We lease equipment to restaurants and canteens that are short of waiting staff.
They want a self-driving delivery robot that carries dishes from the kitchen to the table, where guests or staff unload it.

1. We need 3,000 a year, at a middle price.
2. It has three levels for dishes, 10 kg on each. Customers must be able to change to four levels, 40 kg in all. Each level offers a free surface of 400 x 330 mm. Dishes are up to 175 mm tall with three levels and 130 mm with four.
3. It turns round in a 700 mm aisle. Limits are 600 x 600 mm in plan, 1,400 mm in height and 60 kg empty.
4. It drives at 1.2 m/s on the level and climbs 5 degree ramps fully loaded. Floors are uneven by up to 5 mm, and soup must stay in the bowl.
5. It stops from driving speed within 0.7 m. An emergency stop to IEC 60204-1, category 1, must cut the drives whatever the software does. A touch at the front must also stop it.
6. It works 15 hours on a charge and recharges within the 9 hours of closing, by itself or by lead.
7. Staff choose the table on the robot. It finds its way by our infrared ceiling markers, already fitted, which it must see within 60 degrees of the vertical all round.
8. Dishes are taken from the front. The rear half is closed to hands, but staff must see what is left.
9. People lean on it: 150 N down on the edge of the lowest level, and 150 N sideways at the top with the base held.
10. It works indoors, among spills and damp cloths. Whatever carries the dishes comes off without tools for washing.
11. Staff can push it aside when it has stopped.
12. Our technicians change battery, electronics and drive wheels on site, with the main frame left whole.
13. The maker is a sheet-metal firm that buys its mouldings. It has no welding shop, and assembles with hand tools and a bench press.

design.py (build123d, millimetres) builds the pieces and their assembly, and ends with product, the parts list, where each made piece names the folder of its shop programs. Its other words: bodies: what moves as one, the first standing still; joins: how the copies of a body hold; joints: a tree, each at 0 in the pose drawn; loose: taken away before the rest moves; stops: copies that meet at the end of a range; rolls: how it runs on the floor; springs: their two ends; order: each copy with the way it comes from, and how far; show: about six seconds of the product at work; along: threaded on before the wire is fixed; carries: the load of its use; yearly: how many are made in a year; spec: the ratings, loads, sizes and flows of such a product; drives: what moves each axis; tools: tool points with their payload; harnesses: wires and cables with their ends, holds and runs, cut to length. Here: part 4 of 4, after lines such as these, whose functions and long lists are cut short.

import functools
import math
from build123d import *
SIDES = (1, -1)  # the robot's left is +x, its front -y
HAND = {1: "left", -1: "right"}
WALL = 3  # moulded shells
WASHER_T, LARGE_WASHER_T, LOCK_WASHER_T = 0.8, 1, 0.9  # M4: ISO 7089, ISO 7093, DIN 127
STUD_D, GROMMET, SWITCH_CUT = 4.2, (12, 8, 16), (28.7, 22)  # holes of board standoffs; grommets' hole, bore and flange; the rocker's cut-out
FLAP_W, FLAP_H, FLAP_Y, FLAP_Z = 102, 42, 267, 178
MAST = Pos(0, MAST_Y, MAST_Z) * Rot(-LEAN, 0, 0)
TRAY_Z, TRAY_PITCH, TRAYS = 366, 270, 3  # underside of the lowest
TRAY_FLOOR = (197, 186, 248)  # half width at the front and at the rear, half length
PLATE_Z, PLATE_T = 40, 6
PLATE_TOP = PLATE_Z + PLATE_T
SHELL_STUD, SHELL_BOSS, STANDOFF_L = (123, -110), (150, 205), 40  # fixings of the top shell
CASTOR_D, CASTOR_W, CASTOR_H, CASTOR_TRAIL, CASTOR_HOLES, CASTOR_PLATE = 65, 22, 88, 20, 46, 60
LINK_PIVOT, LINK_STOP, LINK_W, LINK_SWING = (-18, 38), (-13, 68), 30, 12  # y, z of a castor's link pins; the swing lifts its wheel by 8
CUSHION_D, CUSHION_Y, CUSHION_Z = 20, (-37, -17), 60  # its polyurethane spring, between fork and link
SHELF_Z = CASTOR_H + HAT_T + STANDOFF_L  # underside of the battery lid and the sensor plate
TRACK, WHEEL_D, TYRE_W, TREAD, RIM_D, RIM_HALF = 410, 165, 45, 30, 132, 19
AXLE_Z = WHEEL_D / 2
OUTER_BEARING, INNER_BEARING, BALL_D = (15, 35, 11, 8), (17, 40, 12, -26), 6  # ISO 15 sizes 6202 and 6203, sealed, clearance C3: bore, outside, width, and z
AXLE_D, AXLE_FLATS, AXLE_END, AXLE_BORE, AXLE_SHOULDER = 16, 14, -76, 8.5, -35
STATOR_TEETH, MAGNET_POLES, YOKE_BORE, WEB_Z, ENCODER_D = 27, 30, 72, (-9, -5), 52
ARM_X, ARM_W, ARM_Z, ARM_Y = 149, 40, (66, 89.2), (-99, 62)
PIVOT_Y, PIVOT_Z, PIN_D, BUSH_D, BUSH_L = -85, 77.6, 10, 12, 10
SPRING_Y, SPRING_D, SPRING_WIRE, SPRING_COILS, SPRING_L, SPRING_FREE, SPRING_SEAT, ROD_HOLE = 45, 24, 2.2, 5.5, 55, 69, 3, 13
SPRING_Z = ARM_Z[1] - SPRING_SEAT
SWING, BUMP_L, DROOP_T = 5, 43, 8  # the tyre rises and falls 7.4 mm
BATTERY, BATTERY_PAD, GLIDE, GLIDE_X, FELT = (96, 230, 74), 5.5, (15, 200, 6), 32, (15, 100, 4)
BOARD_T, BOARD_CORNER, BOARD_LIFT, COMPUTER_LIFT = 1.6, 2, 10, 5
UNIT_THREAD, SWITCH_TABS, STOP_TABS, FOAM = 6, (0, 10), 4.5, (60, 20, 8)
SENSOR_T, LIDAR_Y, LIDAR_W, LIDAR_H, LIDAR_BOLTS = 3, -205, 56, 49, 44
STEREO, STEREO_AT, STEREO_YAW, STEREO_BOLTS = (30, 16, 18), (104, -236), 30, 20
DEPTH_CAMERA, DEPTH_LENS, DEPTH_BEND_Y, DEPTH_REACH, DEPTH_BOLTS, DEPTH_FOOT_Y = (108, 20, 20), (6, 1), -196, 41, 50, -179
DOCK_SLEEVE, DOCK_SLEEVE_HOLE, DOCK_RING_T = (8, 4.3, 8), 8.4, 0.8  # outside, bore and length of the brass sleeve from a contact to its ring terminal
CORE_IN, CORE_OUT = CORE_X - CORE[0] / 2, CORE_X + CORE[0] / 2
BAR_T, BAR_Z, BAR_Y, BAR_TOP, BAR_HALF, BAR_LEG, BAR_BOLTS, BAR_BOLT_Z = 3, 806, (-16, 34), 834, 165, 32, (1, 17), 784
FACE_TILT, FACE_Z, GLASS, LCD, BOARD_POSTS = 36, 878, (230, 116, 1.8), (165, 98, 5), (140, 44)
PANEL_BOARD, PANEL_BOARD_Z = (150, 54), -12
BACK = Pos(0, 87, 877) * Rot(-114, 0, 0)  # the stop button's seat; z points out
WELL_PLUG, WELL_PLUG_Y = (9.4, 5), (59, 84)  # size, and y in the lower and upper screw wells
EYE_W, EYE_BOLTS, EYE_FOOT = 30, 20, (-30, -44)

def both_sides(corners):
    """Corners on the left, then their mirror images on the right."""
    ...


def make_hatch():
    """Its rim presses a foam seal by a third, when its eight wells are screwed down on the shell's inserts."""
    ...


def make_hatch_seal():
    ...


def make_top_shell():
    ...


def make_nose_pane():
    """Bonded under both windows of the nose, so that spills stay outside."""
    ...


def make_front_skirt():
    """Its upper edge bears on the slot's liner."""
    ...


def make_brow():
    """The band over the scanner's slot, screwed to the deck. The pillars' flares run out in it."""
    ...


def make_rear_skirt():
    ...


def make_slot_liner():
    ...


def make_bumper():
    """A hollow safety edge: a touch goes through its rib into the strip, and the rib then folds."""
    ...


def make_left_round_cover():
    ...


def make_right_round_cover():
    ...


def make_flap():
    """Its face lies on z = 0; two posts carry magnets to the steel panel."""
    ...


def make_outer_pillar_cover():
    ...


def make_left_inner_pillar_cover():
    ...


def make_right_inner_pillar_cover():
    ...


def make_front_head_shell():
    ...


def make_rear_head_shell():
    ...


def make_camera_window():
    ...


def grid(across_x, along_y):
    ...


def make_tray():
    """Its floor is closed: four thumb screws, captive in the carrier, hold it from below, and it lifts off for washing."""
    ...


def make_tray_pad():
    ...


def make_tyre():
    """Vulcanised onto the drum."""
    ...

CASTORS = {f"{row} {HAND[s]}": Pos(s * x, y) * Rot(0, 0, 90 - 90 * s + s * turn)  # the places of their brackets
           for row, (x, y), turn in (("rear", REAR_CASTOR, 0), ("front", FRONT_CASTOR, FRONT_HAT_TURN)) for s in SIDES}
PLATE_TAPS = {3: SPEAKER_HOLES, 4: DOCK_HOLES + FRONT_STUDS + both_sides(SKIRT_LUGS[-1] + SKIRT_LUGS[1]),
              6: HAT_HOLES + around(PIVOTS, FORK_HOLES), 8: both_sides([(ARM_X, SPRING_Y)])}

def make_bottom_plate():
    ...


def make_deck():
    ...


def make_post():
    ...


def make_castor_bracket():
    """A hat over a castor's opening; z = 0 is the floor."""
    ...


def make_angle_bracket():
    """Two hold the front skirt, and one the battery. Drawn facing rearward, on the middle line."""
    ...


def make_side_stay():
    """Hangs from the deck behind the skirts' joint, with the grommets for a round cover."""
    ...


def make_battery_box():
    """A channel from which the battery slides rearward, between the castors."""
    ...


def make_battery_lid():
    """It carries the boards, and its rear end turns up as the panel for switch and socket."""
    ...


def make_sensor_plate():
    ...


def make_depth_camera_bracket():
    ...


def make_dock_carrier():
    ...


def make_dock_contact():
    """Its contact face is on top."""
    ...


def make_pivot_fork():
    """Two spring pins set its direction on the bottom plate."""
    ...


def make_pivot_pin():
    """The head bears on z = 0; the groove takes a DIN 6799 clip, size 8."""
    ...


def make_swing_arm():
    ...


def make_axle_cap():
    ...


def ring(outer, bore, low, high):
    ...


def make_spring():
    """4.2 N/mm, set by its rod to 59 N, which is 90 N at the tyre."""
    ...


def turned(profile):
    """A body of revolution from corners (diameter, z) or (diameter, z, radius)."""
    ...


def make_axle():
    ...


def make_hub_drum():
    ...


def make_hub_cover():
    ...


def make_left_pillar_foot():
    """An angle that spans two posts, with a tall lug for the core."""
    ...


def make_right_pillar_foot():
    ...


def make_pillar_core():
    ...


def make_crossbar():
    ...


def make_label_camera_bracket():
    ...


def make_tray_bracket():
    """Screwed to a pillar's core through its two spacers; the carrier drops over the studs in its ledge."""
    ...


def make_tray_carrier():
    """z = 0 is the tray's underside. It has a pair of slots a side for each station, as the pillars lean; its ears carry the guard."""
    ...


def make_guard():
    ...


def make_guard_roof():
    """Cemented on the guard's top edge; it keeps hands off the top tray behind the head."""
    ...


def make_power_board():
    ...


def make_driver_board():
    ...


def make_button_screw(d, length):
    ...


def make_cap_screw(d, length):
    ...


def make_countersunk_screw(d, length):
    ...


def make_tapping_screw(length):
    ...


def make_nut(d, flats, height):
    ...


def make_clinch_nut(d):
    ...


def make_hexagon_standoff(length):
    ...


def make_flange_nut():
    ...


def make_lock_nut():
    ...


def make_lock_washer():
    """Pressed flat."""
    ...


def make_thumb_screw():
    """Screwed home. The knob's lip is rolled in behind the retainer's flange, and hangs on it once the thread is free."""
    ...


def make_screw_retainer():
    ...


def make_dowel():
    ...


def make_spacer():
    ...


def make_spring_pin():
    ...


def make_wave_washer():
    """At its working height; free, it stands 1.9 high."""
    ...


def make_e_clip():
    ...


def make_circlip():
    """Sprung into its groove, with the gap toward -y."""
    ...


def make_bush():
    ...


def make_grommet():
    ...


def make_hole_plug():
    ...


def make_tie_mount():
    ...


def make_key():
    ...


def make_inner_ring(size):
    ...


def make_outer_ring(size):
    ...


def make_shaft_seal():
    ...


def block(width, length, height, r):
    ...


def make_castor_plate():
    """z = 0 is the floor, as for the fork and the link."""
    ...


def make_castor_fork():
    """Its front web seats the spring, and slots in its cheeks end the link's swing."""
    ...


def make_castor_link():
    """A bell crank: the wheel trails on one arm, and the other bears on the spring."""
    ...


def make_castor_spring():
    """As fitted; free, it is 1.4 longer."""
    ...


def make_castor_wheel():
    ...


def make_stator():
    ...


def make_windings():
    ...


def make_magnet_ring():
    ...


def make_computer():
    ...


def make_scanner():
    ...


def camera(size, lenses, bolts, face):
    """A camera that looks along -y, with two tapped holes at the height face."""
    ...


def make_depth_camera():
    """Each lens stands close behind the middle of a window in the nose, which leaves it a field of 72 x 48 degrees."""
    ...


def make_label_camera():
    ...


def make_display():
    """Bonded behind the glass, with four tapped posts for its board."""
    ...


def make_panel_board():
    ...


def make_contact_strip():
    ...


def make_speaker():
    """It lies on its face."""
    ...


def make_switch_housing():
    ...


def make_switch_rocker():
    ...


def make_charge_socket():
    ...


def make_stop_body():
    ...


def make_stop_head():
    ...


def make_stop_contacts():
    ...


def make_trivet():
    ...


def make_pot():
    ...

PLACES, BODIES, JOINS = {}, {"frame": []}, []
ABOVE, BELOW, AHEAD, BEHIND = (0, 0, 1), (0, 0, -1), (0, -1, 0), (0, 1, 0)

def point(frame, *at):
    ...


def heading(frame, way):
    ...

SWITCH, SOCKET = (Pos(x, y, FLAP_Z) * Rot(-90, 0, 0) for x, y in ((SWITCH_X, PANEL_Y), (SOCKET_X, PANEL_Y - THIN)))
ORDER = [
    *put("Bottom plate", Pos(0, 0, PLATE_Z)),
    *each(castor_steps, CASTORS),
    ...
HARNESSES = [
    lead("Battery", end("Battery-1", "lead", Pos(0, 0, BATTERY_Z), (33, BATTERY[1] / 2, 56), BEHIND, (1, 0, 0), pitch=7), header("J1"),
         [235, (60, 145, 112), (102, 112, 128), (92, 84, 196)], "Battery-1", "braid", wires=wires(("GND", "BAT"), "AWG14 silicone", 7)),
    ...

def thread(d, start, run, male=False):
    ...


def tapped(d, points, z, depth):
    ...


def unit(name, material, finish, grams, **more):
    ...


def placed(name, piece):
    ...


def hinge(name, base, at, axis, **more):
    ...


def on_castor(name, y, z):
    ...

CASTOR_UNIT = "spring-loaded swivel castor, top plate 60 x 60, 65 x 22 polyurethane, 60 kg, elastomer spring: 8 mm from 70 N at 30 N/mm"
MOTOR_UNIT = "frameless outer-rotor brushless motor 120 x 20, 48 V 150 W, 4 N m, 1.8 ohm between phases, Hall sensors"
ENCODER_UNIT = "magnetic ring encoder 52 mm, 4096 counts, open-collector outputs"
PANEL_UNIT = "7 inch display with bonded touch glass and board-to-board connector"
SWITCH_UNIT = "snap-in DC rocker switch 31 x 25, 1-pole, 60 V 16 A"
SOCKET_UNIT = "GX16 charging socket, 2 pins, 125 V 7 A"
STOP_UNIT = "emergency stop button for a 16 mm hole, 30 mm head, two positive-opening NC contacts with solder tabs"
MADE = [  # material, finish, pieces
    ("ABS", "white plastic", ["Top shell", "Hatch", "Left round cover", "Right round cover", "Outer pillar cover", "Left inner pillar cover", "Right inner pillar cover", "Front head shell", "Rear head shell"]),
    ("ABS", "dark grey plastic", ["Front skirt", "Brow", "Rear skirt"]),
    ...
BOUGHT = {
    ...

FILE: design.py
    "Bush": unit("flanged plain bush 10 x 12 x 10, flange 18, plastic", "filled pa6 with solid lubricant", "dark grey plastic", 0.7),
    "Shaft seal": unit("rotary shaft seal 17 x 30 x 7, type A, nbr", "rubber", "black rubber", 7.4),
    "Grommet": unit("open EPDM grommet, hole 12, bore 8, flange 16, for 2 mm sheet", "rubber", "black rubber", 0.8),
    "Cable seal": unit("rubber cable sealing sleeve 9.2 x 4.8 x 8", "rubber", "black rubber", 0.4),
    "Bump stop": unit(f"tubular rubber buffer 18 x 7.5 x {BUMP_L}", "rubber", "black rubber", 10),
    "Droop stop": unit(f"self-adhesive rubber buffer 18 x 8.4 x {DROOP_T}", "rubber", "black rubber", 2),
    "Foam pad": unit("self-adhesive EVA foam strip 60 x 20 x 8", "foam", "black rubber", 1),
    "Hatch seal": unit("self-adhesive closed-cell EPDM foam strip 6 x 3, off the roll", "foam", "black rubber", 3),
    "Glide strip": unit("self-adhesive nylon glide strip 200 x 15 x 6", "pa6", "white plastic", 20),
    "Felt strip": unit("self-adhesive felt strip 100 x 15 x 4", "felt", "grey felt", 1),
    "Well plug": unit("tapered silicone screw-hole plug 9.4 x 5", "silicone", "white plastic", 0.4),
    "Hole plug": unit("snap-in blanking plug 12 mm, flat head 15.5", "pa66", "white plastic", 0.4),
    "Tie mount": unit("self-adhesive cable tie mount 12.5 x 12.5", "pa66", "black plastic", 0.3),
    "Castor plate": unit(CASTOR_UNIT, "zinc steel", "zinc steel", 100),
    "Castor fork": unit(CASTOR_UNIT, "zinc steel", "zinc steel", 140),
    "Castor link": unit(CASTOR_UNIT, "zinc steel", "zinc steel", 60),
    "Castor spring": unit(CASTOR_UNIT, "polyurethane rubber", "orange rubber", 7),
    "Castor wheel": unit(CASTOR_UNIT, "polyurethane", "grey plastic", 65),
    "Stator": unit(MOTOR_UNIT, "electrical steel", "steel", 640),
    "Windings": unit(MOTOR_UNIT, "copper", "copper", 290),
    "Magnet ring": unit(MOTOR_UNIT, "steel", "nickel", 340),
    "Encoder ring": unit(ENCODER_UNIT, "ferrite", "black ferrite", 5),
    "Encoder head": unit(ENCODER_UNIT, "FR4", "green plastic", 2),
    "Battery": unit("lithium-ion battery pack 48 V 12 Ah, with protection board, thermistor and XT60 lead", "cells", "blue plastic", 3100),
    "Computer": unit("fanless navigation computer 12 V 12 W, with Wi-Fi, CAN and audio amplifier", "aluminium", "black paint", 320),
    "Laser scanner": unit("2D laser scanner 5 V 2 W, with lead", "pc", "black plastic", 190, threads=tapped(3, grid(LIDAR_BOLTS, LIDAR_BOLTS), 0, UNIT_THREAD)),
    "Stereo camera": unit("stereo camera module 5 V 1 W, with USB lead", "pc", "black plastic", 15, threads=tapped(3, both_sides([(STEREO_BOLTS / 2, 0)]), STEREO[2], -UNIT_THREAD)),
    "Depth camera": unit("stereo depth camera module, 72 x 48 degrees, 5 V 2 W, with USB lead", "aluminium", "black paint", 70, threads=tapped(3, both_sides([(DEPTH_BOLTS / 2, 0)]), 0, UNIT_THREAD)),
    "Label camera": unit("infrared camera module 140 x 140 degrees, 5 V 2 W, with lamps and USB-C socket", "aluminium", "black paint", 30, threads=[thread(3, (-EYE_W / 2, s * EYE_BOLTS / 2, 0), (UNIT_THREAD, 0, 0)) for s in SIDES]),
    "Touch glass": unit(PANEL_UNIT, "glass", "black plastic", 120),
    "Display": unit(PANEL_UNIT, "steel", "steel", 140, threads=tapped(3, grid(*BOARD_POSTS), PANEL_BOARD_Z + BOARD_T, 5)),
    "Panel board": unit("Android display board 12 V 8 W, with Ethernet", "FR4", "green plastic", 80),
    "Contact strip": unit("self-adhesive safety contact strip 15 x 3, normally open, with 8k2 end resistor and latching socket", "rubber", "black rubber", 40),
    "Speaker": unit("loudspeaker 40 x 40 x 20, rear-mounted, 4 ohm, 3 W", "zinc steel", "zinc steel", 44),
    "Switch housing": unit(SWITCH_UNIT, "pa66", "black plastic", 9.4),
    "Switch rocker": unit(SWITCH_UNIT, "pa66", "black plastic", 3.1),
    "Charge socket": unit(SOCKET_UNIT, "zinc alloy", "nickel", 12, threads=[thread(16, (0, 0, 0), (0, 0, 11.5), male=True)]),
    "Charge socket nut": unit(SOCKET_UNIT, "brass", "nickel", 1.4, threads=tapped(16, [(0, 0)], 0, 2)),
    "Stop button body": unit(STOP_UNIT, "pa6", "black plastic", 5, threads=[thread(16, (0, 0, -0.5), (0, 0, -9), male=True)]),
    "Stop button head": unit(STOP_UNIT, "pa6", "red plastic", 6),
    "Stop button nut": unit(STOP_UNIT, "pa6", "grey plastic", 1.5, threads=tapped(16, [(0, 0)], 0, 4)),
    "Stop button contacts": unit(STOP_UNIT, "pa6", "grey plastic", 5),
    "Trivet": unit("wooden trivet 225 x 225", "walnut", "walnut", 1400, prop=True),
    "Pot": unit("clay pot 230, with lid", "stoneware", "#3a2a22 paint", 1500, prop=True),
}
PIECES = {**{name: {"folder": name.lower().replace(" ", "_"), "material": material, "finish": finish} for material, finish, names in MADE for name in names}, **BOUGHT}
PIECES["Bottom plate"]["threads"] = [t for d, points in PLATE_TAPS.items() for t in tapped(d, points, 0, PLATE_T)]


if __name__ == "__main__":
    assembly = Compound(children=[
        *placed("Top shell", make_top_shell()),  # Top shell
        *placed("Hatch", make_hatch()),  # Hatch
        *placed("Left round cover", make_left_round_cover()),  # Left round cover
        *placed("Right round cover", make_right_round_cover()),  # Right round cover
        *placed("Outer pillar cover", make_outer_pillar_cover()),  # Outer pillar cover
        *placed("Left inner pillar cover", make_left_inner_pillar_cover()),  # Left inner pillar cover
        *placed("Right inner pillar cover", make_right_inner_pillar_cover()),  # Right inner pillar cover
        *placed("Front head shell", make_front_head_shell()),  # Front head shell
        *placed("Rear head shell", make_rear_head_shell()),  # Rear head shell
        *placed("Front skirt", make_front_skirt()),  # Front skirt
        *placed("Brow", make_brow()),  # Brow
        *placed("Rear skirt", make_rear_skirt()),  # Rear skirt
        *placed("Flap", make_flap()),  # Flap
        *placed("Slot liner", make_slot_liner()),  # Slot liner
        *placed("Tray", make_tray()),  # Tray
        *placed("Bumper", make_bumper()),  # Bumper
        *placed("Tyre", make_tyre()),  # Tyre
        *placed("Tray pad", make_tray_pad()),  # Tray pad
        *placed("Guard", make_guard()),  # Guard
        *placed("Guard roof", make_guard_roof()),  # Guard roof
        *placed("Camera window", make_camera_window()),  # Camera window
        *placed("Nose pane", make_nose_pane()),  # Nose pane
        *placed("Dock carrier", make_dock_carrier()),  # Dock carrier
        *placed("Dock contact", make_dock_contact()),  # Dock contact
        *placed("Bottom plate", make_bottom_plate()),  # Bottom plate
        *placed("Deck", make_deck()),  # Deck
        *placed("Left pillar foot", make_left_pillar_foot()),  # Left pillar foot
        *placed("Right pillar foot", make_right_pillar_foot()),  # Right pillar foot
        *placed("Tray carrier", make_tray_carrier()),  # Tray carrier
        *placed("Tray bracket", make_tray_bracket()),  # Tray bracket
        *placed("Battery box", make_battery_box()),  # Battery box
        *placed("Battery lid", make_battery_lid()),  # Battery lid
        *placed("Sensor plate", make_sensor_plate()),  # Sensor plate
        *placed("Depth camera bracket", make_depth_camera_bracket()),  # Depth camera bracket
        *placed("Pivot fork", make_pivot_fork()),  # Pivot fork
        *placed("Crossbar", make_crossbar()),  # Crossbar
        *placed("Label camera bracket", make_label_camera_bracket()),  # Label camera bracket
        *placed("Castor bracket", make_castor_bracket()),  # Castor bracket
        *placed("Angle bracket", make_angle_bracket()),  # Angle bracket
        *placed("Side stay", make_side_stay()),  # Side stay
        *placed("Axle cap", make_axle_cap()),  # Axle cap
        *placed("Post", make_post()),  # Post
        *placed("Pivot pin", make_pivot_pin()),  # Pivot pin
        *placed("Axle", make_axle()),  # Axle
        *placed("Spring", make_spring()),  # Spring
        *placed("Swing arm", make_swing_arm()),  # Swing arm
        *placed("Pillar core", make_pillar_core()),  # Pillar core
        *placed("Hub drum", make_hub_drum()),  # Hub drum
        *placed("Hub cover", make_hub_cover()),  # Hub cover
        *placed("Power board", make_power_board()),  # Power board
        *placed("Driver board", make_driver_board()),  # Driver board
        *placed("Screw M3x6", make_button_screw(3, 6)),  # Screw M3x6
        *placed("Screw M3x8", make_button_screw(3, 8)),  # Screw M3x8
        *placed("Screw M3x10", make_button_screw(3, 10)),  # Screw M3x10
        *placed("Screw M4x8", make_button_screw(4, 8)),  # Screw M4x8
        *placed("Screw M4x10", make_button_screw(4, 10)),  # Screw M4x10
        *placed("Screw M4x12", make_button_screw(4, 12)),  # Screw M4x12
        *placed("Screw M5x10", make_button_screw(5, 10)),  # Screw M5x10
        *placed("Screw M5x16", make_button_screw(5, 16)),  # Screw M5x16
        *placed("Screw M6x10", make_button_screw(6, 10)),  # Screw M6x10
        *placed("Cap screw M6x25", make_cap_screw(6, 25)),  # Cap screw M6x25
        *placed("Cap screw M8x20", make_cap_screw(8, 20)),  # Cap screw M8x20
        *placed("Spring rod", make_cap_screw(8, 110)),  # Spring rod
        *placed("Countersunk screw M4x20", make_countersunk_screw(4, 20)),  # Countersunk screw M4x20
        *placed("Tapping screw 3.5x13", make_tapping_screw(13)),  # Tapping screw 3.5x13
        *placed("Tapping screw 3.5x30", make_tapping_screw(30)),  # Tapping screw 3.5x30
        *placed("Nut M4", make_nut(4, 7, 3.2)),  # Nut M4
        *placed("Lock nut M4", make_lock_nut()),  # Lock nut M4
        *placed("Dowel", make_dowel()),  # Dowel
        *placed("Thin nut M8", make_nut(8, 13, 4)),  # Thin nut M8
        *placed("Clinch nut M4", make_clinch_nut(4)),  # Clinch nut M4
        *placed("Clinch nut M6", make_clinch_nut(6)),  # Clinch nut M6
        *placed("Clinch stud M5", turned([(0, 0), (5, 0), (5, 11.4), (3.8, 12), (0, 12)])),  # Clinch stud M5
        *placed("Insert M4", ring(5, 4, -8, 0)),  # Insert M4
        *placed("Board standoff", ring(STUD_D, 3, 0, BOARD_LIFT)),  # Board standoff
        *placed("Computer standoff", ring(STUD_D, 3, 0, COMPUTER_LIFT)),  # Computer standoff
        *placed("Nylon washer", ring(9, 4.3, 0, WASHER_T)),  # Nylon washer
        *placed("Washer M4", ring(9, 4.3, 0, WASHER_T)),  # Washer M4
        *placed("E-clip", make_e_clip()),  # E-clip
        *placed("Magnet", turned([(0, 0), (6, 0), (6, 3), (0, 3)])),  # Magnet
        *placed("Bearing 6202 inner ring", make_inner_ring(OUTER_BEARING)),  # Bearing 6202 inner ring
        *placed("Bearing 6202 outer ring", make_outer_ring(OUTER_BEARING)),  # Bearing 6202 outer ring
        *placed("Bearing 6203 inner ring", make_inner_ring(INNER_BEARING)),  # Bearing 6203 inner ring
        *placed("Bearing 6203 outer ring", make_outer_ring(INNER_BEARING)),  # Bearing 6203 outer ring
        *placed("Hexagon standoff", make_hexagon_standoff(STANDOFF_L)),  # Hexagon standoff
        *placed("Long standoff", make_hexagon_standoff(SHELF_Z - PLATE_TOP)),  # Long standoff
        *placed("Flange nut M5", make_flange_nut()),  # Flange nut M5
        *placed("Thumb screw", make_thumb_screw()),  # Thumb screw
        *placed("Screw retainer", make_screw_retainer()),  # Screw retainer
        *placed("Large washer M4", ring(12, 4.3, 0, LARGE_WASHER_T)),  # Large washer M4
        *placed("Lock washer M4", make_lock_washer()),  # Lock washer M4
        *placed("Contact sleeve", ring(*DOCK_SLEEVE[:2], 0, DOCK_SLEEVE[2])),  # Contact sleeve
        *placed("Spring pin", make_spring_pin()),  # Spring pin
        *placed("Wave washer", make_wave_washer()),  # Wave washer
        *placed("Spring washer", ring(24, 8.4, 0, 2)),  # Spring washer
        *placed("Spacer", make_spacer()),  # Spacer
        *placed("Key", make_key()),  # Key
        *placed("Circlip", make_circlip()),  # Circlip
        *placed("Bush", make_bush()),  # Bush
        *placed("Shaft seal", make_shaft_seal()),  # Shaft seal
        *placed("Grommet", make_grommet()),  # Grommet
        *placed("Cable seal", ring(AXLE_BORE + 0.7, 4.8, 0, 8)),  # Cable seal
        *placed("Bump stop", ring(18, 7.5, 0, BUMP_L)),  # Bump stop
        *placed("Droop stop", ring(18, 8.4, 0, DROOP_T)),  # Droop stop
        *placed("Foam pad", block(*FOAM, 1)),  # Foam pad
        *placed("Hatch seal", make_hatch_seal()),  # Hatch seal
        *placed("Glide strip", block(*GLIDE, 3)),  # Glide strip
        *placed("Felt strip", block(*FELT, 2)),  # Felt strip
        *placed("Well plug", turned([(0, 0), (WELL_PLUG[0], 0, 1), (WELL_PLUG[0] - 1, -WELL_PLUG[1]), (0, -WELL_PLUG[1])])),  # Well plug
        *placed("Hole plug", make_hole_plug()),  # Hole plug
        *placed("Tie mount", make_tie_mount()),  # Tie mount
        *placed("Castor plate", make_castor_plate()),  # Castor plate
        *placed("Castor fork", make_castor_fork()),  # Castor fork
        *placed("Castor link", make_castor_link()),  # Castor link
        *placed("Castor spring", make_castor_spring()),  # Castor spring
        *placed("Castor wheel", make_castor_wheel()),  # Castor wheel
        *placed("Stator", make_stator()),  # Stator
        *placed("Windings", make_windings()),  # Windings
        *placed("Magnet ring", make_magnet_ring()),  # Magnet ring
        *placed("Encoder ring", ring(ENCODER_D, 42, 0, 1.5)),  # Encoder ring
        *placed("Encoder head", block(10, 16, 3, 1)),  # Encoder head
        *placed("Battery", block(*BATTERY, 6)),  # Battery
        *placed("Computer", make_computer()),  # Computer
        *placed("Laser scanner", make_scanner()),  # Laser scanner
        *placed("Stereo camera", camera(STEREO, (-9, 9), STEREO_BOLTS, STEREO[2])),  # Stereo camera
        *placed("Depth camera", make_depth_camera()),  # Depth camera
        *placed("Label camera", make_label_camera()),  # Label camera
        *placed("Touch glass", block(*GLASS, 11.5)),  # Touch glass
        *placed("Display", make_display()),  # Display
        *placed("Panel board", make_panel_board()),  # Panel board
        *placed("Contact strip", make_contact_strip()),  # Contact strip
        *placed("Speaker", make_speaker()),  # Speaker
        *placed("Switch housing", make_switch_housing()),  # Switch housing
        *placed("Switch rocker", make_switch_rocker()),  # Switch rocker
        *placed("Charge socket", make_charge_socket()),  # Charge socket
        *placed("Charge socket nut", make_nut(16, 18, 2)),  # Charge socket nut
        *placed("Stop button body", make_stop_body()),  # Stop button body
        *placed("Stop button head", make_stop_head()),  # Stop button head
        *placed("Stop button nut", ring(20, 16, 0, 4)),  # Stop button nut
        *placed("Stop button contacts", make_stop_contacts()),  # Stop button contacts
        *placed("Trivet", make_trivet()),  # Trivet
        *placed("Pot", make_pot()),  # Pot
    ])

product = {
    "name": "Restaurant tray robot",
    "yearly": 3000,
    "pieces": PIECES,
    "bodies": BODIES,
    "joins": JOINS,
    "joints": [
        *[hinge(f"{HAND[s]} arm", "frame", (s * ARM_X, PIVOT_Y, PIVOT_Z), (1, 0, 0), range=(-SWING, SWING)) for s in SIDES],
        *[hinge(f"{HAND[s]} wheel", f"{HAND[s]} arm", (s * TRACK / 2, 0, AXLE_Z), (1, 0, 0)) for s in SIDES],
        *[hinge(f"{name} fork", "frame", on_castor(name, 0, CASTOR_H), ABOVE) for name in CASTORS],
        *[hinge(f"{name} link", f"{name} fork", on_castor(name, *LINK_PIVOT), (1, 0, 0), range=(0, LINK_SWING)) for name in CASTORS],
        *[hinge(f"{name} castor", f"{name} link", on_castor(name, CASTOR_TRAIL, CASTOR_D / 2), (1, 0, 0)) for name in CASTORS],
        hinge("rocker", "frame", point(SWITCH, 0, 0, 1.1), heading(SWITCH, BEHIND), range=(0, 16)),
        {"name": "stop button", "type": "slide", "on": "frame", "moves": "stop button", "at": point(MAST * BACK, 0, 0, 27), "axis": heading(MAST * BACK, BELOW), "range": (0, 4)},  # it latches, and a twist frees it
        {"name": "flap", "type": "slide", "on": "frame", "moves": "flap", "at": (0, FLAP_Y, FLAP_Z), "axis": BEHIND, "range": (0, 40), "loose": True}],  # its magnets hold it on the steel panel
    "stops": [{"joint": f"{HAND[s]} arm", "at": at, "between": [f"Swing arm-{k}", f"{stop}-{k}"]} for k, s in enumerate(SIDES, 1) for at, stop in ((-SWING, "Droop stop"), (SWING, "Bump stop"))],
    "springs": [
        *[{"copy": f"Spring-{k}", "from": [f"{HAND[s]} arm", (s * ARM_X, SPRING_Y, SPRING_Z)], "to": ["frame", (s * ARM_X, SPRING_Y, SPRING_Z + SPRING_L)]} for k, s in enumerate(SIDES, 1)],
        *[{"copy": f"Castor spring-{k}", "from": [f"{name} fork", on_castor(name, CUSHION_Y[0], CUSHION_Z)], "to": [f"{name} link", on_castor(name, CUSHION_Y[1], CUSHION_Z)]}
          for k, name in enumerate(CASTORS, 1)]],
    "drives": [{"joint": f"{HAND[s]} wheel", "by": [f"Stator-{k}", f"Magnet ring-{k}"], "rated": 4, "peak": 10, "speed": 834, "brake": False} for k, s in enumerate(SIDES, 1)],
    # 10 kg a tray; with a fourth tray on the spare stations, 40 kg in all
    "tools": [{"on": f"Tray-{k + 1}", "at": (0, 0, TRAY_Z + k * TRAY_PITCH + WALL), "payload_kg": 10} for k in range(TRAYS)],
    "carries": [{"on": [f"Tray-{k + 1}"], "newtons": 100} for k in range(TRAYS)],
    # it also steers, by the difference of its wheels' speeds
    "rolls": {"along": AHEAD, "wheels": [[f"{HAND[s]} wheel", f"Tyre-{k}"] for k, s in enumerate(SIDES, 1)] + [[f"{name} castor", f"Castor wheel-{k}"] for k, name in enumerate(CASTORS, 1)]},
    "harnesses": HARNESSES,
    "order": ORDER,
    "show": [
        {"move": {"roll": 700}, "seconds": 2.5}, {"light": True, "seconds": 0.8},
        {"move": {"roll": 620, **{f"{name} fork": 180 for name in CASTORS}}, "seconds": 0.8}, {"move": {"roll": 0}, "seconds": 2.2}],
    "spec": {
        "size": [519, 531, 1256], "grams": 52500, "volts": 48, "watts": 40, "run_hours": 15,
        "loads": [  # a hand leans on the lowest tray; the mast is shoved sideways with the base held (standing free, the robot tips at about 100 N there)
            {"on": "Tray-1", "newtons": 150, "way": BELOW, "at": (0, TRAY_FLOOR[2] - 10, TRAY_Z + WALL)},
            {"on": "Crossbar-1", "newtons": 150, "way": (-1, 0, 0), "at": point(MAST, CORE_OUT + BAR_T, sum(BAR_Y) / 2, BAR_BOLT_Z)}]},
}
